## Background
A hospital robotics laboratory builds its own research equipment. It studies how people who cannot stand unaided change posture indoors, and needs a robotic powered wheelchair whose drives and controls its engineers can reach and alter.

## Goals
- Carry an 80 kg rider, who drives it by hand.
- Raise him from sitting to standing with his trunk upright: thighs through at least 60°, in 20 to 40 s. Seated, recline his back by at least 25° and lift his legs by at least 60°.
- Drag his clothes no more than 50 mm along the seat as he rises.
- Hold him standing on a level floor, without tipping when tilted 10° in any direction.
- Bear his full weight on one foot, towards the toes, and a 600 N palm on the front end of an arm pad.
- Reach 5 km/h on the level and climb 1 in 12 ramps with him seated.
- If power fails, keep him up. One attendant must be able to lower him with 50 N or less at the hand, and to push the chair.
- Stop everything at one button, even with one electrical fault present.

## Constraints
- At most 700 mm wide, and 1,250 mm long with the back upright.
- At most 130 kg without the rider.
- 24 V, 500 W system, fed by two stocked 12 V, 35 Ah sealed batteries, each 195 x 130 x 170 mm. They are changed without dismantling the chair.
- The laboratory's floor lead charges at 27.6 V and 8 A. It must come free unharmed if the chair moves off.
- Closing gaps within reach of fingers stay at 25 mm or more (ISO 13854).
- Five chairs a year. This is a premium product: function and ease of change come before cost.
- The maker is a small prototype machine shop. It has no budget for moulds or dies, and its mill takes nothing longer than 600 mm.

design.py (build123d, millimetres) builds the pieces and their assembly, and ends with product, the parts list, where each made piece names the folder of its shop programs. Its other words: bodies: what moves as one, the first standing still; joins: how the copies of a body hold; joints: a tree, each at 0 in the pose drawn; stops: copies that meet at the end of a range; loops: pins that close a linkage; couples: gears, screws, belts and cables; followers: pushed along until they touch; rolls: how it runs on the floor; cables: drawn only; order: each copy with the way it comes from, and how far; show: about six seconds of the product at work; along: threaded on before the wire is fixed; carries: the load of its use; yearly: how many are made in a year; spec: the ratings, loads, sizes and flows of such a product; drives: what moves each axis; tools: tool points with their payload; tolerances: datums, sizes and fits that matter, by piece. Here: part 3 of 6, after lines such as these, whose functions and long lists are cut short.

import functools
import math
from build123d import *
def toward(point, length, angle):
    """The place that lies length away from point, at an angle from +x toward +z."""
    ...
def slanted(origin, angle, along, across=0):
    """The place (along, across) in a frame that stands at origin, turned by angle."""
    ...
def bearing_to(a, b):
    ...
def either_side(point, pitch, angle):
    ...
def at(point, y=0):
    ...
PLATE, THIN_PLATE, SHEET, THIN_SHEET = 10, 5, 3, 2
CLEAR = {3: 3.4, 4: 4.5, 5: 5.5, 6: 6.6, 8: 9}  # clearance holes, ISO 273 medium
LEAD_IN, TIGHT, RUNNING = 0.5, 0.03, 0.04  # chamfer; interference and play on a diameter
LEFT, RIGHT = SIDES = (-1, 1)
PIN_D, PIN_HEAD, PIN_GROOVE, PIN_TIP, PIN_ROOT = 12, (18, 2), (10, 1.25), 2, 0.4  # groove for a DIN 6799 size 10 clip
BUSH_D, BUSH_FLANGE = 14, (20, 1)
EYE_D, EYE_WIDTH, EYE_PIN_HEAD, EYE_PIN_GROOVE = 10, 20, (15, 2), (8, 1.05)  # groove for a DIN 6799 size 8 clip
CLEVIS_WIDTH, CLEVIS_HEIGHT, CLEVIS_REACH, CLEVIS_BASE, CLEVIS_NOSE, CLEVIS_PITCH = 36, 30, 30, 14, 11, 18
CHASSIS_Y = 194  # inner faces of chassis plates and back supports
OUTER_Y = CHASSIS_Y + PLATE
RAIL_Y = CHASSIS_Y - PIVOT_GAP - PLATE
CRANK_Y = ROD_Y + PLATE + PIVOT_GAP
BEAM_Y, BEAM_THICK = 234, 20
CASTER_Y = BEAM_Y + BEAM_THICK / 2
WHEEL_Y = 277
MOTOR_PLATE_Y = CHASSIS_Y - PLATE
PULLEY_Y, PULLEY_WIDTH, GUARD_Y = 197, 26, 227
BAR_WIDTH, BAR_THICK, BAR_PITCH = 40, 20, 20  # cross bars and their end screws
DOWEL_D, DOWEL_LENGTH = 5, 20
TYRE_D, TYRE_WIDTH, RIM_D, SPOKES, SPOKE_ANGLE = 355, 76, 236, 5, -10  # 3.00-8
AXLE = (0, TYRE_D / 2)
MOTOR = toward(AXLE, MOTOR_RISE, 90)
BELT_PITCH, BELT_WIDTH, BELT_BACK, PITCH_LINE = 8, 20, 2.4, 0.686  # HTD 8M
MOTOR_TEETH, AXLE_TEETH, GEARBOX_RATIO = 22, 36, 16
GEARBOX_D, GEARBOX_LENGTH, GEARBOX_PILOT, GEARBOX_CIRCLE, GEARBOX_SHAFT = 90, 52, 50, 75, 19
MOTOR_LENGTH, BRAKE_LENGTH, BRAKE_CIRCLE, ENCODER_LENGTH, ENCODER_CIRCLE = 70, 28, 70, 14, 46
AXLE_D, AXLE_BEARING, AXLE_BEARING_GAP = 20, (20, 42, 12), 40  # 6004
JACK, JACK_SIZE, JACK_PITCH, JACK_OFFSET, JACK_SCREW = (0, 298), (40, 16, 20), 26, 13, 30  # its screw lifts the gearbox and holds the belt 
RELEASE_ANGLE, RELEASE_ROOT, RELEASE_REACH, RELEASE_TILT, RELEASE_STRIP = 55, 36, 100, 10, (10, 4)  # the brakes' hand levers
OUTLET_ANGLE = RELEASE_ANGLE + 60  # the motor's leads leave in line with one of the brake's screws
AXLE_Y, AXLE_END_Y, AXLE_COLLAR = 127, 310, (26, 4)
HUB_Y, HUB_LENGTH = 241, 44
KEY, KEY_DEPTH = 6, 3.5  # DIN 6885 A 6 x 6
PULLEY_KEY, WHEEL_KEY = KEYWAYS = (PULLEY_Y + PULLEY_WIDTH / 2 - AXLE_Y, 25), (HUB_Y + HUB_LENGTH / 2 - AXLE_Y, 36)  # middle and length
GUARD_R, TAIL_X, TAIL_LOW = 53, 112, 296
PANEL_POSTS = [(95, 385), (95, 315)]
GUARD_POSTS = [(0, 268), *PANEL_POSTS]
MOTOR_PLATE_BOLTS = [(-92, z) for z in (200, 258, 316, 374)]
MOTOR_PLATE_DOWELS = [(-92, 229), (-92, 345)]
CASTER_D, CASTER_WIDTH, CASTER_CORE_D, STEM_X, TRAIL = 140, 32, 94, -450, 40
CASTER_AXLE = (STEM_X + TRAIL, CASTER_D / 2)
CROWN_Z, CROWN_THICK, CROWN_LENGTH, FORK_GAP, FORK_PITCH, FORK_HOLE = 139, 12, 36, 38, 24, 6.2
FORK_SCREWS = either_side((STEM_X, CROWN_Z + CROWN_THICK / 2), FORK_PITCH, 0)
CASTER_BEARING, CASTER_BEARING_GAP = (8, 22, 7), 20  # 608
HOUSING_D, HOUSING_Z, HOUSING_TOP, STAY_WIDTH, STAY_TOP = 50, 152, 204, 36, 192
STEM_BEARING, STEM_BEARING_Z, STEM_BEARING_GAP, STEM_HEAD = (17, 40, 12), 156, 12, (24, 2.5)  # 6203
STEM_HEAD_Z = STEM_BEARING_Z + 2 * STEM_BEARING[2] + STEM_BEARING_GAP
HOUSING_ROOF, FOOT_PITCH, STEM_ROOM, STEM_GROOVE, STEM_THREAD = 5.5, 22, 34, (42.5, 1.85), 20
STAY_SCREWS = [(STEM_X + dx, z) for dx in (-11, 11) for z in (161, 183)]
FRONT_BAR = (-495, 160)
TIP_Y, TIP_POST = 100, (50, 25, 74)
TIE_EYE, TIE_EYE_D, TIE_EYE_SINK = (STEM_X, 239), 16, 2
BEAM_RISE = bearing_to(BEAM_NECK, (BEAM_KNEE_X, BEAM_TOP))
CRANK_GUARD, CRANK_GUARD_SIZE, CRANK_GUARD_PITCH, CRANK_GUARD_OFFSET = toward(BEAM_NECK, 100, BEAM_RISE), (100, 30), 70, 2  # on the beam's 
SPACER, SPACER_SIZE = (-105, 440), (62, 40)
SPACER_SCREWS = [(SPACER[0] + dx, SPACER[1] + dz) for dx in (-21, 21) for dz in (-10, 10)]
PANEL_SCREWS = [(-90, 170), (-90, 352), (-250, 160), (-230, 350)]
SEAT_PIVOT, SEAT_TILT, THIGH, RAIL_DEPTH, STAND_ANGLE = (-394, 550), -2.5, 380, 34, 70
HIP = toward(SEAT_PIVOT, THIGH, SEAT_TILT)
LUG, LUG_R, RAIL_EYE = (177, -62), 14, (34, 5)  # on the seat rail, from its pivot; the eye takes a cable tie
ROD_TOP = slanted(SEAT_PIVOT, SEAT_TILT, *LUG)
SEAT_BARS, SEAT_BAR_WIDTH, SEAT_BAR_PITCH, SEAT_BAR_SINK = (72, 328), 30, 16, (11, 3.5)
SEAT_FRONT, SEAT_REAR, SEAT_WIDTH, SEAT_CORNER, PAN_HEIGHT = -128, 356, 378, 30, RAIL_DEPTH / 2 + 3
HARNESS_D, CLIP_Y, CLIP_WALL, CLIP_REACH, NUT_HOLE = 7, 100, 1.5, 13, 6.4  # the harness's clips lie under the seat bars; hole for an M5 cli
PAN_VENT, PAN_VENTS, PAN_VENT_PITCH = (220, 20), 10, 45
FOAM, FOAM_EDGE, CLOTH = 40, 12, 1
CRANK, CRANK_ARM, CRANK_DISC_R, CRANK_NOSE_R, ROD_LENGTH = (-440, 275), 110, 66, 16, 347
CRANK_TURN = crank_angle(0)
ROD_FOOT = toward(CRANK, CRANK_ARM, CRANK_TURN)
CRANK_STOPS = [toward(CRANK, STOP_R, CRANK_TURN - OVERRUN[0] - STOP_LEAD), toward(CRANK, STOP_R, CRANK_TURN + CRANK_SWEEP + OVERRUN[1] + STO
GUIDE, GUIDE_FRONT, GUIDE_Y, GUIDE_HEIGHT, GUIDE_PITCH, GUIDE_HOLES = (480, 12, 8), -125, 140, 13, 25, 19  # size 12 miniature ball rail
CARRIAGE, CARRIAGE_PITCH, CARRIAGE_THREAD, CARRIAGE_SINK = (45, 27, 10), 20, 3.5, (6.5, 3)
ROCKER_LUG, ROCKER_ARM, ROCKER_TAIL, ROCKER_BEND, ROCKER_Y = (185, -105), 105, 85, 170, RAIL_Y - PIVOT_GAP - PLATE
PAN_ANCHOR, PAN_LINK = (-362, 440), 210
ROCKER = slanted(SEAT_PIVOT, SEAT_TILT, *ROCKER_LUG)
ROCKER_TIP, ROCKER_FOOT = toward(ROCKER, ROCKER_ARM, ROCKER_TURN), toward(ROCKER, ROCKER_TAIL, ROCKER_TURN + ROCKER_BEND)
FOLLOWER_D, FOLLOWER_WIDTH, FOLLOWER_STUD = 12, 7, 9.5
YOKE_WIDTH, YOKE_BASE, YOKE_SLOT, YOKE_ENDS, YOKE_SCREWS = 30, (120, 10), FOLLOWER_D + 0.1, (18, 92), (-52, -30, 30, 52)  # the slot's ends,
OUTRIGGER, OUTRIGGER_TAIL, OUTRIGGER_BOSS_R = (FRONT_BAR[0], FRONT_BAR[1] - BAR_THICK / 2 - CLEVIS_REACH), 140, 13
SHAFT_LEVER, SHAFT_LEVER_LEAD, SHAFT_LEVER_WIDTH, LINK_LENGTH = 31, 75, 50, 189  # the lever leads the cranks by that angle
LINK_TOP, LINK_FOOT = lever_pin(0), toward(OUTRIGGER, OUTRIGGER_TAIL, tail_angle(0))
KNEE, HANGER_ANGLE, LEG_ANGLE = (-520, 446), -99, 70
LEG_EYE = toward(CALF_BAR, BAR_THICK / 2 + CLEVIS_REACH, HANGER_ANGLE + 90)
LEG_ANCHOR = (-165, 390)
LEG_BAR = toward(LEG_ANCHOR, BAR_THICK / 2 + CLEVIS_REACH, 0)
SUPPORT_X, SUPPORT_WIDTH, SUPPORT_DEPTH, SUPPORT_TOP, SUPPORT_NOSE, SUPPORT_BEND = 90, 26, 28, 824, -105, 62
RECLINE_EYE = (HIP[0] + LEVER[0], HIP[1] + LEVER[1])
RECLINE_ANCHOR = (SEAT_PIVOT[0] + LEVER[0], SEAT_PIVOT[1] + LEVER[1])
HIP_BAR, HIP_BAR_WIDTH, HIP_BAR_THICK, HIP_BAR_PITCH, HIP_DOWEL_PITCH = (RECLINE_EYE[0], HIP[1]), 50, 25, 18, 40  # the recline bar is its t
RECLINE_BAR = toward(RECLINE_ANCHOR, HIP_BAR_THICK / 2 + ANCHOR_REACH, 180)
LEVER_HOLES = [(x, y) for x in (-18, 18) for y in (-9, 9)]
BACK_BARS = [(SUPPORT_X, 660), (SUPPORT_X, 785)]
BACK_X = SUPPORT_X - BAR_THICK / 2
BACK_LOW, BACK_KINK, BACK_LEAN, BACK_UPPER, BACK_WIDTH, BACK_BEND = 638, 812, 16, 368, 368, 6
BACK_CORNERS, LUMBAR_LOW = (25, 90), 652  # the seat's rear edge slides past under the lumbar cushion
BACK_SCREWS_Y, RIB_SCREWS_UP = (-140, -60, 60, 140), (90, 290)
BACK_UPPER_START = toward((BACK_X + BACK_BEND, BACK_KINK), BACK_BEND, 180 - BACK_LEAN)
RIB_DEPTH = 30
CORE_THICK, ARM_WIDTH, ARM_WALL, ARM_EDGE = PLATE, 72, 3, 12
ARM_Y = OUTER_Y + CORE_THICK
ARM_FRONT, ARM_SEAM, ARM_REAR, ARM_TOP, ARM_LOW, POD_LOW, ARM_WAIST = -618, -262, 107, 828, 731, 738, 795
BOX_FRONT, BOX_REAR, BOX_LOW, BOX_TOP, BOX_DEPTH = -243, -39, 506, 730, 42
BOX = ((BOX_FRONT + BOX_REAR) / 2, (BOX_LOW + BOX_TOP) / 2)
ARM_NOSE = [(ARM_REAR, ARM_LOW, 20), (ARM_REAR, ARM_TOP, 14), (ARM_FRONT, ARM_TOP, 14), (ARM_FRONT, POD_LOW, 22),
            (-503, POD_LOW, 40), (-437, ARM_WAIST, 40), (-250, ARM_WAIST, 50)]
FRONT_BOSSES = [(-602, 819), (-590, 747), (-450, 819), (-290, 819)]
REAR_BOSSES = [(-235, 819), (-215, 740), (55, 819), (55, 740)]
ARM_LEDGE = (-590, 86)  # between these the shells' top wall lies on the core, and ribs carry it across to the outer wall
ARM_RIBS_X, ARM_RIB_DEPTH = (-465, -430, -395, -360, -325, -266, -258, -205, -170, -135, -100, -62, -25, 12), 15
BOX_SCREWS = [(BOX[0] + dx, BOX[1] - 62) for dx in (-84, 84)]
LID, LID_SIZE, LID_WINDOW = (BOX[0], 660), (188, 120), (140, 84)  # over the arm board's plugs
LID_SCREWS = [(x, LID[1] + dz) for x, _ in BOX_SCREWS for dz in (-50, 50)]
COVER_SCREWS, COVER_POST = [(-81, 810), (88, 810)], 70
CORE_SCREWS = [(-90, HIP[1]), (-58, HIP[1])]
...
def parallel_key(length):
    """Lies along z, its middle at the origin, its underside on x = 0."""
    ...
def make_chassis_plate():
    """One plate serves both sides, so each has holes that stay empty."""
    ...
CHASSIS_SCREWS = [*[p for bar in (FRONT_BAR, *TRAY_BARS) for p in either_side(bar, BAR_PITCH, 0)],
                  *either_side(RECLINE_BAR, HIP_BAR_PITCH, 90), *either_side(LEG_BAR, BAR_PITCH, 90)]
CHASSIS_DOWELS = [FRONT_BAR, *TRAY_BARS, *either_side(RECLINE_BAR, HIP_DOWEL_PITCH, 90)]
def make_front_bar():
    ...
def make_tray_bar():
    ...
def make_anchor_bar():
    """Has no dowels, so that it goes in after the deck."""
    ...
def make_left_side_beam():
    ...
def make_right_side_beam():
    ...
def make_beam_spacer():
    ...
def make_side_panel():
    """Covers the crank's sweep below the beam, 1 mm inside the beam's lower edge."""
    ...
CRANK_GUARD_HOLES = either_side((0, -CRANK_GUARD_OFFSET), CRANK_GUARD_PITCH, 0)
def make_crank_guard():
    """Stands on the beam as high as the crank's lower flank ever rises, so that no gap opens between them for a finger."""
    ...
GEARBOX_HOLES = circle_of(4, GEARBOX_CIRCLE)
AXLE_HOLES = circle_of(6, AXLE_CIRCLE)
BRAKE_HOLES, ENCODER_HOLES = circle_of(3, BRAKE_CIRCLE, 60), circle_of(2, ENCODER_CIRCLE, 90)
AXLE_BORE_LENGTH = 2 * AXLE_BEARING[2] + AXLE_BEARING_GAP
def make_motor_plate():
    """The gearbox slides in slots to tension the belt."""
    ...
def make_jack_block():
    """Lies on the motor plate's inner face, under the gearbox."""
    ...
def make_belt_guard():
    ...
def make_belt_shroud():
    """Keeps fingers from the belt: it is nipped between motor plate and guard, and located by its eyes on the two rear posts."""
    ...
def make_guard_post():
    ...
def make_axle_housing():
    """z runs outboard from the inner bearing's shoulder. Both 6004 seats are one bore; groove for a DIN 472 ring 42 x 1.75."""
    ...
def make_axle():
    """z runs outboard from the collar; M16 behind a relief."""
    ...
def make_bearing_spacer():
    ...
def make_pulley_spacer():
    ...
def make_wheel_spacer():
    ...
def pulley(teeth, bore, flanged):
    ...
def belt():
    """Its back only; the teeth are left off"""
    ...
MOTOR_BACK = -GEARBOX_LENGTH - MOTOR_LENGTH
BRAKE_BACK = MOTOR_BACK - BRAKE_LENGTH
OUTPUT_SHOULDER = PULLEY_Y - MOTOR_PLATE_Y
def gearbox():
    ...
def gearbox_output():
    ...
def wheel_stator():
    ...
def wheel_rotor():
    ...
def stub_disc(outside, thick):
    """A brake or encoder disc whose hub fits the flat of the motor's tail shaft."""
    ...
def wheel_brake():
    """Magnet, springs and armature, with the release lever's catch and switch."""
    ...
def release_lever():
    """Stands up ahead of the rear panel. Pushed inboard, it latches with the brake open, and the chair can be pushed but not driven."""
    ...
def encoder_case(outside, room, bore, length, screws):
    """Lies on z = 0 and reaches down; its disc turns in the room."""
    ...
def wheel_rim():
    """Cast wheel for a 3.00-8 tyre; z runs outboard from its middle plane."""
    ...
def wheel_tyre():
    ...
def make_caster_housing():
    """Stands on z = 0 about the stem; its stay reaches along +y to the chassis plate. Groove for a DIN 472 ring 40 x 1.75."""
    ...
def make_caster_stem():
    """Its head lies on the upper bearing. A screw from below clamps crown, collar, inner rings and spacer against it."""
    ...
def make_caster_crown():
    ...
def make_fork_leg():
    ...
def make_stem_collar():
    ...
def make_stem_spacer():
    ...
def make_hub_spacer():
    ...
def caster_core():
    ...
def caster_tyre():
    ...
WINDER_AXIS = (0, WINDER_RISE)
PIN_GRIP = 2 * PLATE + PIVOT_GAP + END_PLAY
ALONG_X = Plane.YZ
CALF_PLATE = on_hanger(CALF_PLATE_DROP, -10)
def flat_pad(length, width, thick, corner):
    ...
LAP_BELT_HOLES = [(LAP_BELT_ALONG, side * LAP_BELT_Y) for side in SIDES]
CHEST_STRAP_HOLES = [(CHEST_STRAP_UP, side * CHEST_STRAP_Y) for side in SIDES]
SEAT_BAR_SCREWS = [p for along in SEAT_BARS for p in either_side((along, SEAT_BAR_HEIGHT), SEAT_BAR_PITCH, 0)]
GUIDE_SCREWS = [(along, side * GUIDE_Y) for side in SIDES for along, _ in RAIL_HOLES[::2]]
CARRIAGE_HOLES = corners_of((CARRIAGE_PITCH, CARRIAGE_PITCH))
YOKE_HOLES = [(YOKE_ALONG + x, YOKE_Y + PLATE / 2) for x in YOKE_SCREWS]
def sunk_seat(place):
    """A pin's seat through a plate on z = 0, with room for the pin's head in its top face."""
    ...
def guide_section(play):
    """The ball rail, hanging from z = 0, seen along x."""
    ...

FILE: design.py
def guide_carriage():
    with BuildPart() as block:
        with Locations((0, 0, -GUIDE_HEIGHT)):
            Box(*CARRIAGE, align=UP)
        extrude(guide_section(RUNNING), CARRIAGE[0], both=True, mode=Mode.SUBTRACT)
        holes(face_at((0, 0, -GUIDE_HEIGHT), (0, 0, -1)), CARRIAGE_HOLES, 3, CARRIAGE_THREAD)
    return block.part


def make_pan_rocker():
    """The roller's arm points to +x."""
    tip, foot = (ROCKER_ARM, 0), toward((0, 0), ROCKER_TAIL, ROCKER_BEND)
    with BuildPart() as rocker:
        extrude(outline([boss((0, 0), 15), boss(tip, 10), boss(foot, 14)]), PLATE)
        bores(Plane.XY.offset(PLATE), [(0, 0), foot], BUSH_D)
        holes(Plane.XY.offset(PLATE), [tip], 6)
    return rocker.part


def make_pan_link():
    """Has a bush at the chassis and a pin at the rocker; z runs outboard."""
    with BuildPart() as link:
        extrude(link_outline(PAN_LINK), PLATE)
        bores(Plane.XY.offset(PLATE), [(0, 0)], BUSH_D)
        sunk_seat((PAN_LINK, 0))
    return link.part


def make_rocker_pin():
    """Its head lies sunk, to pass the chassis plate."""
    return headed_pin(PIN_HEAD, (PIN_D + TIGHT, PLATE - PIN_HEAD[1]), PIN_D - RUNNING, PIN_GRIP - PIN_HEAD[1], PIN_GROOVE)


def make_pan_yoke():
    """Hangs under the pan from y = 0; the rocker's roller runs in its slot."""
    (length, base), half = YOKE_BASE, YOKE_WIDTH / 2
    with BuildPart() as yoke:
        with BuildSketch():
            add(outline([(-length / 2, 0), (-length / 2, -base, 2), (-half, -base, 10), boss((0, -YOKE_ENDS[1]), half), (half, -base, 10), (length / 2, -base, 2), (length / 2, 0)]))
            with Locations((0, -sum(YOKE_ENDS) / 2)):
                SlotCenterToCenter(YOKE_ENDS[1] - YOKE_ENDS[0], YOKE_SLOT, rotation=90, mode=Mode.SUBTRACT)
        extrude(amount=PLATE)
        holes(face_at((0, 0, PLATE / 2), (0, 1, 0)), [(x, 0) for x in YOKE_SCREWS], 5, base)
    return yoke.part


def follower_stud():
    """Its M6 thread points to -z."""
    with BuildPart() as pin:
        turned([(0, -FOLLOWER_STUD), (6, -FOLLOWER_STUD, 0.6), (6, 0), (10, 0), (10, 0.95), (7, 0.95), (7, FOLLOWER_WIDTH), (9, FOLLOWER_WIDTH), (9, FOLLOWER_WIDTH + 1), (0, FOLLOWER_WIDTH + 1)])
        hexagon(3, FOLLOWER_WIDTH - 2, FOLLOWER_WIDTH + 1, Mode.SUBTRACT)
    return pin.part


def follower_roller():
    with BuildPart() as roller:
        turned([(7.04, 1), (FOLLOWER_D, 1, 0.3), (FOLLOWER_D, FOLLOWER_WIDTH + 1, 0.3), (9.2, FOLLOWER_WIDTH + 1), (9.2, FOLLOWER_WIDTH - 0.05), (7.04, FOLLOWER_WIDTH - 0.05)])
    return roller.part


def slab_outline(front, rear, width, corners, grow):
    """A cushion's plan, grown all round."""
    half = width / 2 + grow
    return outline([(front - grow, -half, corners[0] + grow), (rear + grow, -half, corners[1] + grow), (rear + grow, half, corners[1] + grow), (front - grow, half, corners[0] + grow)])


def seat_outline(grow):
    return slab_outline(SEAT_FRONT, SEAT_REAR, SEAT_WIDTH, (SEAT_CORNER, SEAT_CORNER), grow)


def make_seat_pan():
    with BuildPart() as pan:
        with BuildSketch():
            add(seat_outline(0))
            with Locations(((SEAT_FRONT + SEAT_REAR) / 2, 0)), GridLocations(PAN_VENT_PITCH, 1, PAN_VENTS, 1):
                SlotOverall(*PAN_VENT, rotation=90, mode=Mode.SUBTRACT)
        extrude(amount=THIN_PLATE)
        face = Plane.XY.offset(THIN_PLATE)
        holes(face, LAP_BELT_HOLES, NUT_HOLE)
        holes(face, YOKE_HOLES, CLEAR[5])
        holes(face, GUIDE_SCREWS, 3)
    return pan.part


def make_seat_foam():
    return cushion(seat_outline(0))


def make_seat_cover():
    return cloth_over(seat_outline, THIN_PLATE)


# ================================================================ back
HIP_BAR_SCREWS, HIP_DOWELS = either_side(HIP_BAR, HIP_BAR_PITCH, 0), either_side(HIP_BAR, HIP_DOWEL_PITCH, 0)
BACK_BAR_SCREWS = [either_side(bar, BAR_PITCH, 90) for bar in BACK_BARS]
RIB_Y = PLATE  # middle of each rib; the headrest arm lies between them
RIB_HOLES = [(x, side * RIB_Y) for side in SIDES for x, _ in either_side((0, 0), BAR_PITCH, 0)]
LOWER_BACK = BACK_KINK - BACK_LOW


def on_back(up, behind=0):
    """A place from the rear face of the back shell's leaning part."""
    return slanted(BACK_UPPER_START, 90 - BACK_LEAN, up, -behind)


def make_back_support():
    low, high, front, rear = HIP[1] - SUPPORT_DEPTH / 2, HIP[1] + SUPPORT_DEPTH / 2, SUPPORT_X - SUPPORT_WIDTH / 2, SUPPORT_X + SUPPORT_WIDTH / 2
    with BuildPart() as support:
        with BuildSketch(datum(HIP)):
            add(outline([(SUPPORT_NOSE, low, 8), (rear, low, SUPPORT_BEND), (rear, SUPPORT_TOP, 10), (front, SUPPORT_TOP, 10),
                         (front, high, SUPPORT_BEND - SUPPORT_WIDTH), (SUPPORT_NOSE, high, 8)]))
        extrude(amount=PLATE)
        face = datum(HIP, PLATE)
        bores(face, [HIP], PIN_D)
        bores(face, HIP_DOWELS, DOWEL_D)
        holes(face, HIP_BAR_SCREWS + BACK_BAR_SCREWS[0] + BACK_BAR_SCREWS[1], CLEAR[8])
        holes(face, CORE_SCREWS, 6)
    return support.part


def make_hip_bar():
    """One at each end of the recline actuator; two dowels in each end pass its fork's torque to the side plates."""
    return cross_bar(2 * CHASSIS_Y, plain=[(CLEAR[6], LEVER_HOLES)], width=HIP_BAR_WIDTH, thick=HIP_BAR_THICK, end=(8, HIP_BAR_PITCH, 19),
                     dowels=either_side((0, 0), HIP_DOWEL_PITCH, 0))


def make_back_bar():
    return cross_bar(2 * CHASSIS_Y, threaded=[(5, RIB_HOLES + [(0, y) for y in BACK_SCREWS_Y])])

def make_back_rib():
    bars, rear = SUPPORT_X + BAR_THICK / 2, SUPPORT_X + BAR_THICK / 2 + RIB_DEPTH
    step = BACK_BARS[1][1] + BAR_WIDTH / 2 + 2
    with BuildPart() as rib:
        with BuildSketch(datum(NECK)):
            add(outline([(bars, BACK_LOW + 2), (rear, BACK_LOW + 2, 4), (rear, 835, 100), (*on_back(290, 30), 25), boss(NECK, HEAD_BOSS_R),
                         (*on_back(352, 18), 12), (*on_back(352), 3), (*on_back(20), 3), (bars, step, 10)]))
        extrude(amount=PLATE)
        holes(datum(NECK, PLATE), [NECK], CLAMP_HOLE)
        holes(datum(NECK, PLATE), [toward(NECK, STOP_PIN_R, 180)], STOP_SEAT)
        holes(face_at((rear - NECK[0], -NECK[1], PLATE / 2), (1, 0, 0)), [(z, 0) for pair in BACK_BAR_SCREWS for _, z in pair], CLEAR[5], RIB_DEPTH)
        for x, z in map(on_back, RIB_SCREWS_UP):
            tapped(Plane((x - NECK[0], z - NECK[1], PLATE / 2), z_dir=(*toward((0, 0), 1, 180 - BACK_LEAN), 0)), [(0, 0)], 5, 11)
    return rib.part


def lower_back_outline(grow):
    return slab_outline(LUMBAR_LOW - BACK_KINK + CLOTH, -CLOTH, BACK_WIDTH - 2 * CLOTH, (BACK_CORNERS[0] - CLOTH, 15), grow)


def upper_back_outline(grow):
    return slab_outline(CLOTH, BACK_UPPER - CLOTH, BACK_WIDTH - 2 * CLOTH, (15, BACK_CORNERS[1] - CLOTH), grow)


# The shell's leaning part, in the shell's own frame: x up, z rearward from the front face
SHELL_UPPER = Pos(0, 0, SHEET + BACK_BEND) * Rot(0, -BACK_LEAN, 0) * Pos(0, 0, -SHEET - BACK_BEND)
SHELL_HOLES = [(z - BACK_KINK, y) for _, z in BACK_BARS for y in BACK_SCREWS_Y]
SHELL_RIB_HOLES = [(up, side * RIB_Y) for up in RIB_SCREWS_UP for side in SIDES]


def make_back_shell():
    half = BACK_WIDTH / 2
    with BuildPart() as shell:
        with BuildSketch():
            add(outline([(-LOWER_BACK, -half, BACK_CORNERS[0]), (0, -half), (0, half), (-LOWER_BACK, half, BACK_CORNERS[0])]))
        extrude(amount=SHEET)
        flange((0, 0, 0), (1, 0, 0), BACK_WIDTH, BACK_UPPER, SHEET, BACK_BEND, BACK_LEAN)
        fillet(shell.edges().filter_by(lambda e: abs(e.length - SHEET) < 0.01 and e.center().X > BACK_UPPER / 2), BACK_CORNERS[1])
        holes(Plane.XY.offset(SHEET), SHELL_HOLES, CLEAR[5], SHEET)
        holes(Plane(SHELL_UPPER).offset(SHEET), SHELL_RIB_HOLES, CLEAR[5], SHEET)
        holes(Plane(SHELL_UPPER).offset(SHEET), CHEST_STRAP_HOLES, NUT_HOLE, SHEET)
    return shell.part


def make_lumbar_foam():
    return cushion(lower_back_outline(0))


def make_lumbar_cover():
    return cloth_over(lower_back_outline)


def make_shoulder_foam():
    return cushion(upper_back_outline(0))


def make_shoulder_cover():
    return cloth_over(upper_back_outline)


# ================================================================ headrest
def make_headrest_arm():
    with BuildPart() as arm:
        with BuildSketch(datum(NECK)):
            add(outline([boss((231, 1070), 7), (254, 1094, 30), boss(NECK, HEAD_BOSS_R), (270, 1128, 30), (301, 1215, 250), (299, 1292, 30), boss(HEAD, HEAD_BOSS_R),
                         (283, 1294, 12), (283, 1218, 200), (257, 1138, 12), boss(NECK, HEAD_BOSS_R), (238, 1098, 10)]))
            for pivot in (NECK, HEAD):
                SlotArc(Edge.make_three_point_arc(*[toward(pivot, STOP_PIN_R, 180 + k * HEAD_SWING) for k in (-1, 0, 1)]), STOP_SLOT, mode=Mode.SUBTRACT)
        extrude(amount=PLATE)
        holes(datum(NECK, PLATE), [NECK, HEAD], CLAMP_HOLE)
    return arm.part


MOUNT_HOLES = either_side((0, 0), MOUNT_PITCH, 90)


def make_headrest_mount():
    """Base on z = 0 against the pad; its cheeks are thin enough for the screw to close them on the arm."""
    with BuildPart() as mount:
        with BuildSketch(Plane.XZ):
            add(outline([(-HEAD_BOSS_R, 0), (HEAD_BOSS_R, 0), boss((0, MOUNT_REACH), HEAD_BOSS_R)]))
        extrude(amount=MOUNT_WIDTH / 2, both=True)
        Box(*MOUNT_BASE, align=UP)
        with Locations((0, 0, MOUNT_BASE[2] + MOUNT_WEB)):
            Box(MOUNT_BASE[0], MOUNT_SLOT, 2 * MOUNT_REACH, align=UP, mode=Mode.SUBTRACT)
        holes(Plane.XY.offset(MOUNT_BASE[2]), MOUNT_HOLES, CLEAR[5])
        holes(Plane.XZ, [(0, MOUNT_REACH)], CLAMP_HOLE)
        holes(Plane.XZ, [(0, MOUNT_REACH - STOP_PIN_R)], STOP_SEAT)
    return mount.part


def headrest_pad():
    """Skinned foam on a steel insert: a crescent that narrows and comes forward into two wings. Origin on its mounting face."""
    with BuildPart() as pad:
        for angle in range(-80, 81, 16):
            full, across = toward((0, 0), 1, angle)
            with BuildSketch(Plane.XZ.offset(across * HEAD_PAD_WIDTH / 2)):
                with BuildLine():
                    Spline(*[(WING_ROOT + (x - WING_ROOT) * full**0.7 - WING_SWEEP * across**2, z * full**0.7 - WING_DROP * across**2) for x, z in PAD_SECTION], periodic=True)
                make_face()
        loft()
        Box(20, MOUNT_BASE[1] + 4, MOUNT_BASE[0] + 4, align=(Align.MAX, Align.CENTER, Align.CENTER))
        holes(Plane.YZ, [(y, 0) for _, y in MOUNT_HOLES], 5, 12)
    return pad.part


# ================================================================ armrests: z runs outboard
ARM_ORIGIN = (ARM_SEAM, ARM_TOP)
ARM_BOARD_HOLES = corners_of(ARM_BOARD_PITCH, ARM_BOARD)
JOYSTICK_HOLES = corners_of((JOYSTICK_HOLE_PITCH, JOYSTICK_HOLE_PITCH))


def make_armrest_core():
    with BuildPart() as core:
        with BuildSketch(datum(ARM_ORIGIN)):
            add(outline([*ARM_NOSE, (BOX_FRONT, ARM_LOW, 100), (BOX_FRONT, BOX_LOW + 2, 8), (BOX_REAR, BOX_LOW + 2, 8), (BOX_REAR, ARM_LOW, 8)]))
            with Locations((sum(ARM_LEDGE) / 2, ARM_TOP)):
                Rectangle(ARM_LEDGE[1] - ARM_LEDGE[0] + 1, 2 * ARM_WALL, mode=Mode.SUBTRACT)
        extrude(amount=CORE_THICK)
        face = datum(ARM_ORIGIN, CORE_THICK)
        holes(face, BACK_BAR_SCREWS[1], CLEAR[8])
        holes(face, CORE_SCREWS, CLEAR[6])
        holes(face, FRONT_BOSSES + REAR_BOSSES, CLEAR[4])
        holes(face, BOX_SCREWS + LID_SCREWS + COVER_SCREWS, 4)
        holes(face, ARM_BOARD_HOLES, 3)
    return core.part


def arm_face(z, normal):
    """The top (1) or an underside (-1) of the armrest at that height; its x is the chair's, its origin in line with the row of controls."""
    return face_at((-ARM_SEAM, z - ARM_TOP, CONTROL_Y - ARM_Y), (0, normal, 0))


@functools.cache
def arm_shell(keep):
    """The part of the left armrest's cover ahead of (Keep.BOTTOM) or behind (Keep.TOP) the seam, open toward the core."""
    side = outline([*ARM_NOSE, (BOX_FRONT, ARM_LOW, 14)]).moved(Location(datum(ARM_ORIGIN)))
    with BuildPart() as room:
        add(cushion(Face(side.outer_wire().offset_2d(-ARM_WALL)), ARM_WIDTH - ARM_WALL, ARM_EDGE - ARM_WALL))
        holes(datum(ARM_ORIGIN, ARM_WIDTH), FRONT_BOSSES + REAR_BOSSES, 14, ARM_WIDTH)
        for x in ARM_RIBS_X:  # shallow on the side of the core, where the leads run
            with BuildSketch(Plane((x - ARM_SEAM, 0, 0), x_dir=(0, 0, 1), z_dir=(-1, 0, 0))) as rib:
                add(outline([(0, 0), (0, -ARM_RIB_DEPTH), (ARM_WIDTH / 2 + 6, -ARM_RIB_DEPTH, 8), (ARM_WIDTH, -4 * ARM_RIB_DEPTH), (ARM_WIDTH, 0)]))
            extrude(rib.sketch, ARM_WALL / 2, both=True, mode=Mode.SUBTRACT)
    with BuildPart() as shell:
        add(cushion(side, ARM_WIDTH, ARM_EDGE))
        add(room.part, mode=Mode.SUBTRACT)
        with Locations((ARM_LEDGE[0] - ARM_SEAM, 0)):
            Box(ARM_LEDGE[1] - ARM_LEDGE[0], ARM_WALL, CORE_THICK, align=(Align.MIN, Align.MAX, Align.MAX))
        holes(Plane.XY.reverse(), [(x - ARM_SEAM, ARM_TOP - z) for x, z in FRONT_BOSSES + REAR_BOSSES], 5, 12)  # for M4 inserts
        split(bisect_by=Plane.YZ.offset(0.25 if keep == Keep.TOP else -0.25), keep=keep)
    return shell.part


def make_left_front_shell():
    """Carries the stop button, three keys and the mode switch."""
    with BuildPart() as shell:
        add(arm_shell(Keep.BOTTOM))
        holes(arm_face(ARM_TOP, 1), [(STOP_X, 0)], 22.3, ARM_WALL)  # IEC 60947-5-1, 22 mm
        holes(arm_face(ARM_TOP, 1), [(x, 0) for x in BUTTONS_X], 12.3, ARM_WALL)
        holes(arm_face(ARM_WAIST, -1), [(TOGGLE_X, 0)], 12.3, ARM_WALL)
    return shell.part


def make_right_front_shell():
    """Carries the joystick, and the lamp that shows charge and faults."""
    with BuildPart() as shell:
        add(arm_shell(Keep.BOTTOM))
        with Locations(arm_face(ARM_TOP - 1, 1)), Locations((JOYSTICK_X, 0)):
            Box(50, 50, 8, align=DOWN)
        top = arm_face(ARM_TOP, 1).shift_origin((JOYSTICK_X - ARM_SEAM, 0, CONTROL_Y - ARM_Y))
        holes(top, [(0, 0)], 38, 9)
        holes(top, JOYSTICK_HOLES, 4, 9)  # for M3 inserts
        holes(arm_face(ARM_TOP, 1), [(LAMP_X, 0)], 12.3, ARM_WALL)
        mirror(about=Plane.XY, mode=Mode.REPLACE)
    return shell.part


def make_left_rear_shell():
    with BuildPart() as shell:
        add(arm_shell(Keep.TOP))
        holes(arm_face(ARM_LOW, -1), [(ARM_LEAD_X, ARM_LEAD_Y - CONTROL_Y)], ARM_LEAD_D, ARM_WALL)
        with Locations((ARM_LEAD_X - ARM_SEAM, ARM_LOW - ARM_TOP, 0)):
            Box(LEAD_SLOT, ARM_WALL, ARM_LEAD_Y - ARM_Y, align=(Align.CENTER, Align.MIN, Align.MIN), mode=Mode.SUBTRACT)
        holes(datum(ARM_ORIGIN, COVER_POST), COVER_SCREWS, 9, COVER_POST)
        holes(datum(ARM_ORIGIN, ARM_WIDTH), COVER_SCREWS, CLEAR[4], ARM_WALL)
    return shell.part


def make_right_rear_shell():
    return mirrored(make_left_rear_shell())


def make_arm_pad():
    """It ends at the seam, so that each shell comes off by itself."""
    return flat_pad(PAD_REAR - ARM_SEAM - 1, PAD_WIDTH, PAD_THICK, 10)


def make_wrist_pad():
    return flat_pad(ARM_SEAM - PAD_FRONT - 1, PAD_WIDTH, PAD_THICK, 10)


def side_box():
    """The left box: its outer face lies on z = 0, its flanges point to the core; y is down."""
    size, lead = (BOX_REAR - BOX_FRONT, BOX_TOP - BOX_LOW), ARM_Y + BOX_DEPTH - ARM_LEAD_Y
    with BuildPart() as box:
        folded_tray(size, BOX_DEPTH - 0.5, THIN_SHEET, [(1, 0), (-1, 0), (0, 1), (0, -1)])
        holes(Plane.XY.offset(THIN_SHEET), [(x - BOX[0], BOX[1] - z) for x, z in BOX_SCREWS + LID_SCREWS], CLEAR[4], THIN_SHEET)
        with BuildSketch(Plane(origin=(0, BOX[1] - LID[1], 0))) as window:
            RectangleRounded(*LID_WINDOW, 8)
        extrude(window.sketch, THIN_SHEET, mode=Mode.SUBTRACT)
        holes(face_at((0, -size[1] / 2, lead), (0, -1, 0)), [(ARM_LEAD_X - BOX[0], 0)], ARM_LEAD_D, THIN_SHEET)
        holes(face_at((size[0] / 2, 0, lead), (1, 0, 0)), [(BOX[1] - BOX_LEAD_Z, 0)], ARM_LEAD_D, THIN_SHEET)
        with Locations((ARM_LEAD_X - BOX[0], -size[1] / 2, lead), (size[0] / 2, BOX[1] - BOX_LEAD_Z, lead)):
            Box(LEAD_SLOT, LEAD_SLOT, BOX_DEPTH, align=UP, mode=Mode.SUBTRACT)
    return box.part


def make_left_side_box():
    return side_box()


def make_right_side_box():
    with BuildPart() as box:
        add(side_box())
        mirror(about=Plane.XZ, mode=Mode.REPLACE)
    return box.part


def make_box_lid():
    with BuildPart() as lid:
        add(flat_pad(*LID_SIZE, THIN_SHEET, 5))
        holes(datum(LID, THIN_SHEET), LID_SCREWS, CLEAR[4])
    return lid.part


def joystick_base():
    """Flange on z = 0, Hall sensors and gimbal below."""
    with BuildPart() as base:
        with BuildSketch():
            RectangleRounded(47, 47, 5)
        extrude(amount=3)
        Cylinder(18.5, 36, align=DOWN)
        with Locations((0, 0, 3)):
            Cone(18, 14, 6, align=UP)
        Sphere(10.1, mode=Mode.SUBTRACT)
        Cone(2, 11, 12, align=UP, mode=Mode.SUBTRACT)
        holes(Plane.XY.offset(3), JOYSTICK_HOLES, CLEAR[3], 3)
    return base.part


def joystick_lever():
    with BuildPart() as lever:
        Sphere(10)
        turned([(0, 0), (7, 0), (7, 16), (20, 18), (12, 24), (16, 28), (8, 36), (8, 46), (17, 52), (20, 70, 3), (0, 77)])
    return lever.part


def stop_button():
    """Latching mushroom head on its M22 x 1 neck; panel face on z = 0."""
    with BuildPart() as head:
        turned([(0, -16), (22, -16), (22, 0), (29, 0), (29, 8), (20, 10), (20, 15), (36, 17), (36, 23, 2), (22, 27), (0, 28)])
    return head.part


def stop_contacts():
    """Ring nut with two normally closed contacts."""
    with BuildPart() as block:
        Cylinder(15, 14, align=DOWN)
        with Locations((0, 0, -14)):
            Box(24, 28, 20, align=DOWN)
        holes(Plane.XY, [(0, 0)], 22, 14)
    return block.part


def panel_switch(knob):
    """M12 x 0.75 barrel with two tags, under a bezel on z = 0; knob: the corners of its button or lever."""
    with BuildPart() as switch:
        turned([(0, -SWITCH_BARREL), (12, -SWITCH_BARREL), (12, 0), (17, 0), (17, 3, 1), *knob])
        with Locations((0, 0, -SWITCH_BARREL)), GridLocations(5, 1, 2, 1):
            Box(0.6, 3, 3, align=DOWN)
    return switch.part


def switch_nut():
    with BuildPart() as nut:
        hexagon(14, 0, 2.5)
        Hole(6)
    return nut.part


# ================================================================ batteries and electrics
TRAY, GATE = (TRAY_FRONT + TRAY_SIZE[0] / 2, 0), (GATE_X + GATE_SIZE[0] / 2, 0)
GATE_SCREWS = [(GATE[0] + x, y) for x, y in GATE_HOLES]
MODULE_HOLES, SERVO_HOLES = corners_of(MODULE_PITCH, MODULE), corners_of(SERVO_PITCH, SERVO)
BOARD_SCREWS = corners_of(BOARD_PITCH) + corners_of((0, BOARD_PITCH[1]))
BOARD_HOLES = [(BOARD[0] + x, BOARD[1] + y) for x, y in BOARD_SCREWS]
REAR_PANEL = (0, sum(REAR_PANEL_Z) / 2)
UNIT_HOLES = [hole for place, pitch in ((CONTACTOR, CONTACTOR_PITCH), (BREAKER, BREAKER_PITCH), (BUS, BUS_PITCH), (INLET, INLET_PITCH), (DIODE, INLET_PITCH),
                                      *[(relay, RELAY_PITCH) for relay in RELAYS]) for hole in either_side(place, pitch, 0)]
TERMINAL = (BATTERY[0] / 2 - 16, BATTERY[1] / 2 - 12, BATTERY[2] - 16)
TAB, TAB_COVER = (13, 4, 20), (26, 20, 24)


def make_battery_tray():
    """Open at the rear, with a smooth floor."""
    with BuildPart() as tray:
        folded_tray(TRAY_SIZE, TRAY_LIP, THIN_SHEET, [(0, 1), (0, -1), (-1, 0)])
        holes(datum(TRAY, THIN_SHEET), POSTS, CLEAR[6], THIN_SHEET)
        holes(datum(TRAY, THIN_SHEET), GATE_SCREWS, CLEAR[5], THIN_SHEET)
    return tray.part


def make_battery_gate():
    with BuildPart() as gate:
        folded_tray(GATE_SIZE, GATE_HEIGHT, SHEET, [(-1, 0)])
        fillet(gate.edges().filter_by(Axis.X).group_by(Axis.Z)[-1], 5)
        holes(Plane.XY.offset(SHEET), GATE_HOLES, NUT_HOLE, SHEET)
    return gate.part


def make_deck_post():
    with BuildPart() as post:
        turned([(0, 0), (POST_D, 0, LEAD_IN), (POST_D, POST_LENGTH, LEAD_IN), (0, POST_LENGTH)])
        tapped(Plane.XY.offset(POST_LENGTH), [(0, 0)], 6, POST_THREAD)
        tapped(Plane.XY.reverse(), [(0, 0)], 6, POST_THREAD)
    return post.part


def make_deck():
    """Holds the batteries down and carries the electronics; its rear corners pass the motor plates' bolts."""
    x, y, corner = DECK_SIZE[0] / 2, DECK_SIZE[1] / 2, 40
    with BuildPart() as deck:
        with BuildSketch():
            add(outline([(-x, -y, 10), (x - corner, -y, 10), (x, corner - y, 10), (x, y - corner, 10), (x - corner, y, 10), (-x, y, 10)]))
        extrude(amount=THIN_PLATE)
        face = datum(DECK, THIN_PLATE)
        holes(face, POSTS, CLEAR[6])
        holes(face, MODULE_HOLES + SERVO_HOLES, 4)
        holes(face, BOARD_HOLES, CLINCH_HOLE)  # for self-clinching standoffs
    return deck.part


def make_battery_pad():
    return flat_pad(*BATTERY_PAD, BATTERY_FOAM, 8)


def make_rear_panel():
    """Ties the motor plates. Outer face on z = 0, x across the chair, y up."""
    with BuildPart() as panel:
        folded_tray((2 * MOTOR_PLATE_Y, REAR_PANEL_Z[1] - REAR_PANEL_Z[0]), REAR_PANEL_LIP, SHEET, [(1, 0), (-1, 0), (0, 1)])
        face = Plane(origin=(0, -REAR_PANEL[1], SHEET))
        holes(face, [(-y, z) for y, z in UNIT_HOLES], CLEAR[4], SHEET)
        for (y, z), window in ((BREAKER, BREAKER_HOLE), (BUS, FUSE_HOLE), (INLET, INLET_HOLE)):
            with Locations(face), Locations((-y, z)):
                Box(*window, SHEET, align=DOWN, mode=Mode.SUBTRACT)
        holes(face_at((0, -REAR_PANEL[1], 0), (1, 0, 0)), [(z, TAIL_X + SHEET - x) for x, z in PANEL_POSTS], CLEAR[6])
    return panel.part


def bare_board(size, screws):
    with BuildPart() as board:
        with BuildSketch():
            RectangleRounded(*size, BOARD_CORNER)
        extrude(amount=BOARD_THICK)
        holes(Plane.XY.offset(BOARD_THICK), screws, 3.2)
    return board.part


def make_control_board():
    return bare_board(BOARD_SIZE, BOARD_SCREWS)


def make_arm_board():
    return bare_board(ARM_BOARD_SIZE, corners_of(ARM_BOARD_PITCH))


def battery():
    """Its two tabs stand below its top, in recessed corners on the -y side; the positive one is at -x."""
    with BuildPart() as case:
        with BuildSketch():
            RectangleRounded(*BATTERY[:2], 5)
        extrude(amount=BATTERY[2])
        chamfer(case.faces().sort_by(Axis.Z)[0].edges(), 2)
        with Locations(*[(way * (BATTERY[0] / 2 - 15), 15 - BATTERY[1] / 2, BATTERY[2]) for way in (-1, 1)]):
            Box(36, 36, 26, align=DOWN, mode=Mode.SUBTRACT)
        with Locations(*[(way * TERMINAL[0], -TERMINAL[1], TERMINAL[2]) for way in (-1, 1)]):
            Box(*TAB)
    return case.part


def tab_cover():
    """Insulates a battery's tab and the lug on it; the positive one holds a fuse."""
    with BuildPart() as cover:
        Box(*TAB_COVER, align=UP)
        chamfer(cover.faces().sort_by(Axis.Z)[-1].edges(), 2)
        Box(*TAB, align=UP, mode=Mode.SUBTRACT)
    return cover.part


def finned_drive(size, pitch, plugs):
    """A drive on z = 0, screwed by its base; plugs: the place of each keyed plug on its top."""
    with BuildPart() as drive:
        Box(size[0], size[1], 4, align=UP)
        Box(size[0] - 24, size[1], size[2], align=UP)
        with Locations((0, 0, size[2])), GridLocations(1, 7, 1, int(size[1] / 7) - 1):
            Box(size[0], 3.5, 6, align=DOWN, mode=Mode.SUBTRACT)
        with Locations(*[(x, y, size[2] - 6) for x, y in plugs]):
            Box(16, 24, 18, align=UP)
        holes(Plane.XY.offset(4), corners_of(pitch), CLEAR[4], 4)
    return drive.part


MODULE_PLUGS = [(x, y) for y in (-24, 24) for x in (-42, 0, 42)]
SERVO_PLUGS = [(x, 0) for x in (-32, -11, 11, 32)]


def panel_unit(size, pitch, studs, window=None):
    """A unit on the rear panel's inner face (z = 0), with threaded ears and booted terminals at the back; its rocker, lid or socket shows through a window."""
    with BuildPart() as unit:
        Box(*size, align=UP)
        with BuildSketch():
            SlotCenterToCenter(pitch, 12)
        extrude(amount=7)
        with Locations(*[(x, y, size[2]) for x, y in studs]):
            Cylinder(4, 10, align=UP)
        if window:
            Box(window[0] - 1, window[1] - 1, PLUG_FACE, align=DOWN)
        holes(Plane.XY.offset(7), either_side((0, 0), pitch, 0), 4, 7)
    return unit.part


def tether_inlet():
    with BuildPart() as inlet:
        add(panel_unit((34, 34, 22), INLET_PITCH, [(x, 0) for x in (-11, 0, 11)], INLET_HOLE))
        with Locations((0, 0, -PLUG_FACE)):
            Box(*[size + 0.2 for size in PLUG_TONGUE], align=UP, mode=Mode.SUBTRACT)
    return inlet.part


def tether_plug():
    """Angled plug on the inlet's face; x is rearward and z up."""
    with BuildPart() as plug:
        with Locations(ALONG_X.offset(PLUG_FACE)):
            Cylinder(11, PLUG_REACH + 2, align=UP)
            Box(*PLUG_TONGUE, align=DOWN)
        with Locations(Plane((PLUG_REACH, 0, 0), z_dir=at(toward((0, 0), 1, PLUG_ANGLE)))):
            Cone(9, 7, PLUG_BOOT, align=UP)
    return plug.part


def limit_switch():
    with BuildPart() as switch:
        Box(28, 16, PLATE, align=UP)
        holes(face_at((0, 8, PLATE / 2), (0, 1, 0)), [(0, 0)], 4.1, 8)
        holes(face_at((0, 2 + SWITCH_STROKE[1], PLATE / 2), (0, 1, 0)), [(0, 0)], 6.1, 2 + SWITCH_STROKE[1] - SWITCH_STROKE[0])
        holes(Plane.XY.offset(PLATE), either_side((0, 0), SWITCH_PITCH, 0), CLEAR[3])
    return switch.part


def switch_plunger():
    """Sprung upward inside its case; the seat rail's lug holds it pressed in while the seat is down."""
    top = ROD_TOP[1] - LUG_R - SWITCH[1]
    with BuildPart() as plunger:
        turned([(0, 0), (6, 0), (6, 2), (4, 2), (4, top, LEAD_IN), (0, top)])
    return plunger.part


def post_sleeve():
    return tube(*POST_SLEEVE)


def thermal_pad():
    with BuildPart() as pad:
        Box(*THERMAL_PAD_SIZE, CLINCH_LENGTH - THIN_PLATE, align=UP)
    return pad.part


def clinch_standoff():
    with BuildPart() as standoff:
        turned([(3, 0), (CLINCH_HOLE, 0), (CLINCH_HOLE, CLINCH_LENGTH), (3, CLINCH_LENGTH)])
    return standoff.part


# ================================================================ placing; lists of places hold the left side first
FLIP = Rot(180, 0, 0)


def upright(point, y=0, angle=0):
    """The side view's frame at y: the piece's x and y are the chair's x and z, its z points to the left."""
    return Pos(point[0], y, point[1]) * Rot(90, 0, 0) * Rot(0, 0, angle)


def plates(point, y, thick=PLATE, angle=0):
    """A plate on each side, its inner face at y."""
    return [upright(point, -y, angle), upright(point, y + thick, angle)]


def outward(points, y, angle=0):
    """Frames on both sides whose z points outboard."""
    return [Plane((x, side * y, z), x_dir=(math.cos(math.radians(angle)), 0, math.sin(math.radians(angle))), z_dir=(0, side, 0)).location
            for side in SIDES for x, z in points]


def inward(points, y):
    return [place * FLIP for place in outward(points, y)]


def pointing(point, angle, y=0):
    """A frame whose z points along that angle of the side view, and whose y is the chair's."""
    return Pos(point[0], y, point[1]) * Rot(0, 90 - angle, 0)


def within(frames, places, z, turn=Location()):
    """A pattern (x, y) at height z in each of the frames."""
    return [frame * Pos(x, y, z) * turn for frame in frames for x, y in places]


def lifted(frames, z):
    return within(frames, [(0, 0)], z)


LEG_LINE, RECLINE_LINE = bearing_to(LEG_ANCHOR, LEG_EYE), bearing_to(RECLINE_ANCHOR, RECLINE_EYE)
GEARMOTORS, MOTORS, BRAKES = (outward([MOTOR], MOTOR_PLATE_Y, angle) for angle in (0, OUTLET_ANGLE - 180, RELEASE_ANGLE))
AXLES = outward([AXLE], AXLE_Y, SPOKE_ANGLE)
STEMS = [Pos(STEM_X, side * CASTER_Y, 0) for side in SIDES]
CASTER_HUBS = outward([CASTER_AXLE], CASTER_Y)
DRIVE, IDLER = TOWERS = outward([CRANK], CHASSIS_Y)
OUTPUTS = outward([CRANK], CHASSIS_Y, CRANK_TURN)
PIVOTS = [*inward([SEAT_PIVOT], OUTER_Y), *inward([HIP], OUTER_Y), *inward([KNEE], OUTER_Y + PLATE), *inward([ROD_FOOT], CRANK_Y + PLATE)]
LUG_PINS, STOP_POSTS = outward([ROD_TOP], RAIL_Y + PLATE), outward(CRANK_STOPS, OUTER_Y)
ANCHOR_PIN = inward([PAN_ANCHOR], OUTER_Y)[1:]
ROCKER_PINS = inward([ROCKER, ROCKER_FOOT], RAIL_Y + PLATE - PIN_HEAD[1])[2:]
FOLLOWER = upright(ROCKER_TIP, ROCKER_Y)
WINDER_FRAME = DRIVE * Pos(*WINDER_AXIS)
HANDLE_CLIPS = [pointing(toward(bar, BAR_THICK / 2, 0), 0, y) for bar, y in zip(BACK_BARS[::-1], BACK_SCREWS_Y[2:])]
LINK_PINS = outward([LINK_TOP, LINK_FOOT], -EYE_WIDTH / 2)[2:]
SHAFT_LEVER_FRAME = upright(CRANK, EYE_WIDTH / 2, CRANK_TURN + SHAFT_LEVER_LEAD)
LEVER_BOLT_ANGLE = CRANK_TURN + SHAFT_LEVER_LEAD + 90
LEVER_BOLT = pointing(CRANK, LEVER_BOLT_ANGLE)
JACKS = [Pos(JACK[0], side * (MOTOR_PLATE_Y - JACK_OFFSET), 0) for side in SIDES]
CRANK_GUARDS = [pointing(CRANK_GUARD, BEAM_RISE + 90, side * CASTER_Y) * Rot(0, 0, 90 + 90 * side) for side in SIDES]
CALF_FRAME = pointing(CALF_PLATE, HANGER_ANGLE - 90)
CLEVISES = [pointing(toward(eye, -CLEVIS_REACH, angle), angle) for eye, angle in ((OUTRIGGER, -90), (LEG_ANCHOR, 180), (LEG_EYE, HANGER_ANGLE + 90))]
EYE_PINS = [upright(eye, CLEVIS_WIDTH / 2) for eye in (RECLINE_ANCHOR, LEG_ANCHOR, LEG_EYE, RECLINE_EYE, OUTRIGGER)]
PAN = pointing(SEAT_PIVOT, 90 + SEAT_TILT) * Pos(0, 0, PAN_HEIGHT)
CARRIAGES = [PAN * Pos(along, side * GUIDE_Y) for side in SIDES for along in SEAT_BARS]
HARNESS_CLIPS = [PAN * Pos(along, side * CLIP_Y, -GUIDE_HEIGHT - BAR_THICK) * FLIP * Rot(0, 0, 90 + 90 * side) for side in SIDES for along in SEAT_BARS]
SHELL = Plane((BACK_X - SHEET, 0, BACK_KINK), x_dir=(0, 0, 1), z_dir=(1, 0, 0)).location
MOUNT = pointing(HEAD_PAD, 0)
PANEL = Plane((TAIL_X + SHEET, 0, REAR_PANEL[1]), x_dir=(0, -1, 0), z_dir=(-1, 0, 0)).location
BATTERIES = [Plane((x, 0, TRAY_FLOOR + BATTERY[1] / 2), x_dir=(0, -1, 0), z_dir=(1, 0, 0)).location for x in BATTERIES_X]
BATTERY_PADS = [*[Pos(DECK[0] + 25, side * (BATTERY_PAD[1] / 2 + 2), DECK_Z) * FLIP for side in SIDES],
                face_at((GATE_X, 0, TRAY_FLOOR + GATE_HEIGHT - BATTERY_PAD[1] / 2 - 1), (-1, 0, 0)).location]
JOYSTICK, LAMP = Pos(JOYSTICK_X, CONTROL_Y, ARM_TOP), Pos(LAMP_X, CONTROL_Y, ARM_TOP)
KEYS, TOGGLE = [Pos(x, -CONTROL_Y, ARM_TOP) for x in BUTTONS_X], Pos(TOGGLE_X, -CONTROL_Y, ARM_WAIST) * FLIP
FLOOR = [Location()]


def on_rear_panel(places, x, outside=False):
    """Frames at (y, z) places of the rear panel, whose z points forward, or rearward if outside."""
    return [Pos(x, y, z) * Location((0, 0, 0), PANEL.orientation) * (FLIP if outside else Location()) for y, z in places]


if __name__ == "__main__":
    def copies(piece, places):
        return [place * piece for place in places]

    axle_bearings = within(AXLES, [(0, 0)], 0) + within(AXLES, [(0, 0)], AXLE_BEARING[2] + AXLE_BEARING_GAP)
    stem_bearings = lifted(STEMS, STEM_BEARING_Z) + lifted(STEMS, STEM_HEAD_Z - STEM_BEARING[2])
    hub_bearings = lifted(CASTER_HUBS, CASTER_BEARING_GAP / 2) + lifted(CASTER_HUBS, -CASTER_BEARING_GAP / 2 - CASTER_BEARING[2])
    tip_in, tip_out = TIP_Y - TIP_POST[1] / 2, TIP_Y + TIP_POST[1] / 2

    fork_in, fork_out = CASTER_Y - FORK_GAP / 2 - THIN_PLATE, CASTER_Y + FORK_GAP / 2 + THIN_PLATE
    seat_bar_screws = [slanted(SEAT_PIVOT, SEAT_TILT, *p) for p in SEAT_BAR_SCREWS]
    assembly = Compound(children=[
        *copies(make_chassis_plate(), plates(CRANK, CHASSIS_Y)),  # Chassis plate
        upright(FRONT_BAR) * make_front_bar(),  # Front bar-1
        *copies(make_tray_bar(), map(upright, TRAY_BARS)),  # Tray bar
        upright(LEG_BAR, angle=90) * make_anchor_bar(),  # Anchor bar-1
        upright(RECLINE_BAR, angle=90) * make_hip_bar(),  # Recline bar-1
        *copies(cap_screw(8, 25), outward(CHASSIS_SCREWS, OUTER_Y)),  # Chassis screw
        *copies(dowel(DOWEL_D, DOWEL_LENGTH), inward(CHASSIS_DOWELS, OUTER_Y) + inward(MOTOR_PLATE_DOWELS, OUTER_Y)),  # Dowel
        upright(TIE_EYE, -BEAM_Y) * make_left_side_beam(),  # Left side beam-1
        upright(TIE_EYE, BEAM_Y) * make_right_side_beam(),  # Right side beam-1
        *copies(make_beam_spacer(), outward([SPACER], OUTER_Y)),  # Beam spacer
        *copies(cap_screw(6, 50), inward(SPACER_SCREWS, CHASSIS_Y)),  # Beam screw
        *copies(hex_post(4, BEAM_Y - OUTER_Y), outward(PANEL_SCREWS, OUTER_Y)),  # Panel post
        *copies(make_side_panel(), plates(PANEL_SCREWS[0], BEAM_Y, THIN_SHEET)),  # Side panel
        *copies(button_screw(4, 10), outward(PANEL_SCREWS, BEAM_Y + THIN_SHEET)),  # Panel screw
        *copies(make_crank_guard(), CRANK_GUARDS),  # Crank guard
        *copies(button_screw(4, 10), within(CRANK_GUARDS, CRANK_GUARD_HOLES, THIN_SHEET)),  # Crank guard screw

        *copies(make_motor_plate(), plates(AXLE, MOTOR_PLATE_Y)),  # Motor plate
        *copies(cap_screw(8, 30), inward(MOTOR_PLATE_BOLTS, MOTOR_PLATE_Y)),  # Motor plate bolt
        *copies(lock_nut(8), outward(MOTOR_PLATE_BOLTS, OUTER_Y)),  # Motor plate nut
        *copies(make_axle_housing(), outward([AXLE], AXLE_Y)),  # Axle housing
        *copies(cap_screw(6, 20), within(outward([AXLE], MOTOR_PLATE_Y), AXLE_HOLES, -PLATE, FLIP)),  # Axle housing screw
        *copies(inner_ring(*AXLE_BEARING), axle_bearings),  # Axle bearing inner ring
        *copies(outer_ring(*AXLE_BEARING), axle_bearings),  # Axle bearing outer ring
        *copies(clip(37.5, 44.5, 1.75, 9), lifted(AXLES, AXLE_BORE_LENGTH + 0.15)),  # Axle circlip
        *copies(make_axle(), AXLES),  # Axle
        *copies(make_bearing_spacer(), lifted(AXLES, AXLE_BEARING[2])),  # Bearing spacer
        *copies(make_pulley_spacer(), lifted(AXLES, AXLE_BORE_LENGTH)),  # Pulley spacer
        *copies(make_wheel_spacer(), lifted(AXLES, PULLEY_Y + PULLEY_WIDTH - AXLE_Y)),  # Wheel spacer
        *copies(parallel_key(PULLEY_KEY[1]), within(AXLES, [(AXLE_D / 2 - KEY_DEPTH, 0)], PULLEY_KEY[0])),  # Pulley key
        *copies(parallel_key(WHEEL_KEY[1]), within(AXLES, [(AXLE_D / 2 - KEY_DEPTH, 0)], WHEEL_KEY[0])),  # Wheel key
        *copies(pulley(AXLE_TEETH, AXLE_D, False), lifted(AXLES, PULLEY_Y - AXLE_Y)),  # Axle pulley
        *copies(wheel_rim(), lifted(AXLES, WHEEL_Y - AXLE_Y)),  # Wheel rim
        *copies(wheel_tyre(), lifted(AXLES, WHEEL_Y - AXLE_Y)),  # Tyre
        *copies(washer(17, 30, 3), lifted(AXLES, HUB_Y + HUB_LENGTH - AXLE_Y)),  # Axle washer
        *copies(lock_nut(16), lifted(AXLES, HUB_Y + HUB_LENGTH + 3 - AXLE_Y)),  # Axle nut
        *copies(gearbox(), GEARMOTORS),  # Wheel gearbox
        *copies(gearbox_output(), GEARMOTORS),  # Wheel gearbox output
        *copies(wheel_stator(), MOTORS),  # Wheel motor stator
        *copies(wheel_rotor(), MOTORS),  # Wheel motor rotor
        *copies(washer(6.4, 12, 1.6), within(GEARMOTORS, GEARBOX_HOLES, PLATE)),  # Gearbox washer
        *copies(cap_screw(6, 20), within(GEARMOTORS, GEARBOX_HOLES, PLATE + 1.6)),  # Gearbox screw
        *copies(make_jack_block(), inward([JACK], MOTOR_PLATE_Y)),  # Jack block
        *copies(cap_screw(6, 30), inward(either_side(JACK, JACK_PITCH, 0), MOTOR_PLATE_Y - JACK_SIZE[2])),  # Jack block screw
        *copies(set_screw(6, JACK_SCREW), within(JACKS, [(0, 0)], MOTOR[1] - GEARBOX_D / 2 - JACK_SCREW, FLIP)),  # Jack screw
        *copies(thin_nut(6), within(JACKS, [(0, 0)], JACK[1] - JACK_SIZE[1] / 2, FLIP)),  # Jack nut
        *copies(wheel_brake(), BRAKES),  # Wheel brake
        *copies(stub_disc(58, 6.5), lifted(MOTORS, MOTOR_BACK - 6.75)),  # Wheel brake disc
        *copies(release_lever(), BRAKES),  # Release lever
        *copies(cap_screw(4, 35), within(MOTORS, BRAKE_HOLES, BRAKE_BACK, FLIP)),  # Wheel brake screw
        *copies(encoder_case(54, 36, 4, ENCODER_LENGTH, ENCODER_HOLES), lifted(BRAKES, BRAKE_BACK)),  # Wheel encoder
        *copies(stub_disc(34, 6), lifted(MOTORS, BRAKE_BACK - 8)),  # Wheel encoder disc
        *copies(cap_screw(3, 20), within(BRAKES, ENCODER_HOLES, BRAKE_BACK - ENCODER_LENGTH, FLIP)),  # Wheel encoder screw
        *copies(pulley(MOTOR_TEETH, GEARBOX_SHAFT, True), lifted(GEARMOTORS, OUTPUT_SHOULDER)),  # Motor pulley
        *copies(washer(6.4, 25, 2), lifted(GEARMOTORS, OUTPUT_SHOULDER + PULLEY_WIDTH)),  # Pulley washer
        *copies(button_screw(6, 16), lifted(GEARMOTORS, OUTPUT_SHOULDER + PULLEY_WIDTH + 2)),  # Pulley screw with thread lock
        *copies(belt(), plates(AXLE, PULLEY_Y + (PULLEY_WIDTH - BELT_WIDTH) / 2, BELT_WIDTH)),  # Belt
        *copies(make_guard_post(), outward(GUARD_POSTS, CHASSIS_Y)),  # Guard post
        *copies(make_belt_shroud(), plates(AXLE, CHASSIS_Y, GUARD_Y - CHASSIS_Y)),  # Belt shroud
        *copies(make_belt_guard(), plates(AXLE, GUARD_Y, SHEET)),  # Belt guard
        *copies(button_screw(6, 60), outward(GUARD_POSTS, GUARD_Y + SHEET)),  # Guard bolt
        *copies(lock_nut(6), inward(GUARD_POSTS[:1], MOTOR_PLATE_Y) + inward(PANEL_POSTS, MOTOR_PLATE_Y - SHEET)),  # Guard nut

        *copies(make_caster_housing(), [stem * Pos(0, 0, HOUSING_Z) * Rot(0, 0, 90 + 90 * side) for side, stem in zip(SIDES, STEMS)]),  # Caster housing
        *copies(button_screw(6, 20), within(STEMS, either_side((0, 0), FOOT_PITCH, 0), HOUSING_TOP - HOUSING_ROOF, FLIP)),  # Beam foot screw
        *copies(cap_screw(6, 25), inward(STAY_SCREWS, CHASSIS_Y)),  # Stay screw
        *copies(inner_ring(*STEM_BEARING), stem_bearings),  # Stem bearing inner ring
        *copies(outer_ring(*STEM_BEARING), stem_bearings),  # Stem bearing outer ring
        *copies(clip(35.5, STEM_GROOVE[0], 1.75, 9), lifted(STEMS, STEM_BEARING_Z - 1.9)),  # Stem circlip
        *copies(make_caster_stem(), lifted(STEMS, CROWN_Z)),  # Caster stem
        *copies(make_stem_collar(), lifted(STEMS, CROWN_Z + CROWN_THICK)),  # Stem collar
        *copies(make_stem_spacer(), lifted(STEMS, STEM_BEARING_Z + STEM_BEARING[2])),  # Stem spacer
        *copies(washer(8.4, 24, 2), lifted(STEMS, CROWN_Z - 2)),  # Stem washer
        *copies(button_screw(8, 20), within(STEMS, [(0, 0)], CROWN_Z - 2, FLIP)),  # Stem screw with thread lock
        *copies(make_caster_crown(), [upright((STEM_X, CROWN_Z + CROWN_THICK / 2), side * CASTER_Y) for side in SIDES]),  # Caster crown
        *copies(make_fork_leg(), plates(CASTER_AXLE, fork_in, THIN_PLATE) + plates(CASTER_AXLE, fork_out - THIN_PLATE, THIN_PLATE)),  # Fork leg
        *copies(cap_screw(6, 16), inward(FORK_SCREWS, fork_in) + outward(FORK_SCREWS, fork_out)),  # Fork screw with thread lock
        *copies(caster_core(), CASTER_HUBS),  # Caster wheel
        *copies(caster_tyre(), CASTER_HUBS),  # Caster tyre
        *copies(inner_ring(*CASTER_BEARING), hub_bearings),  # Hub bearing inner ring
        *copies(outer_ring(*CASTER_BEARING), hub_bearings),  # Hub bearing outer ring
        *copies(make_hub_spacer(), lifted(CASTER_HUBS, -CASTER_BEARING_GAP / 2)),  # Hub spacer
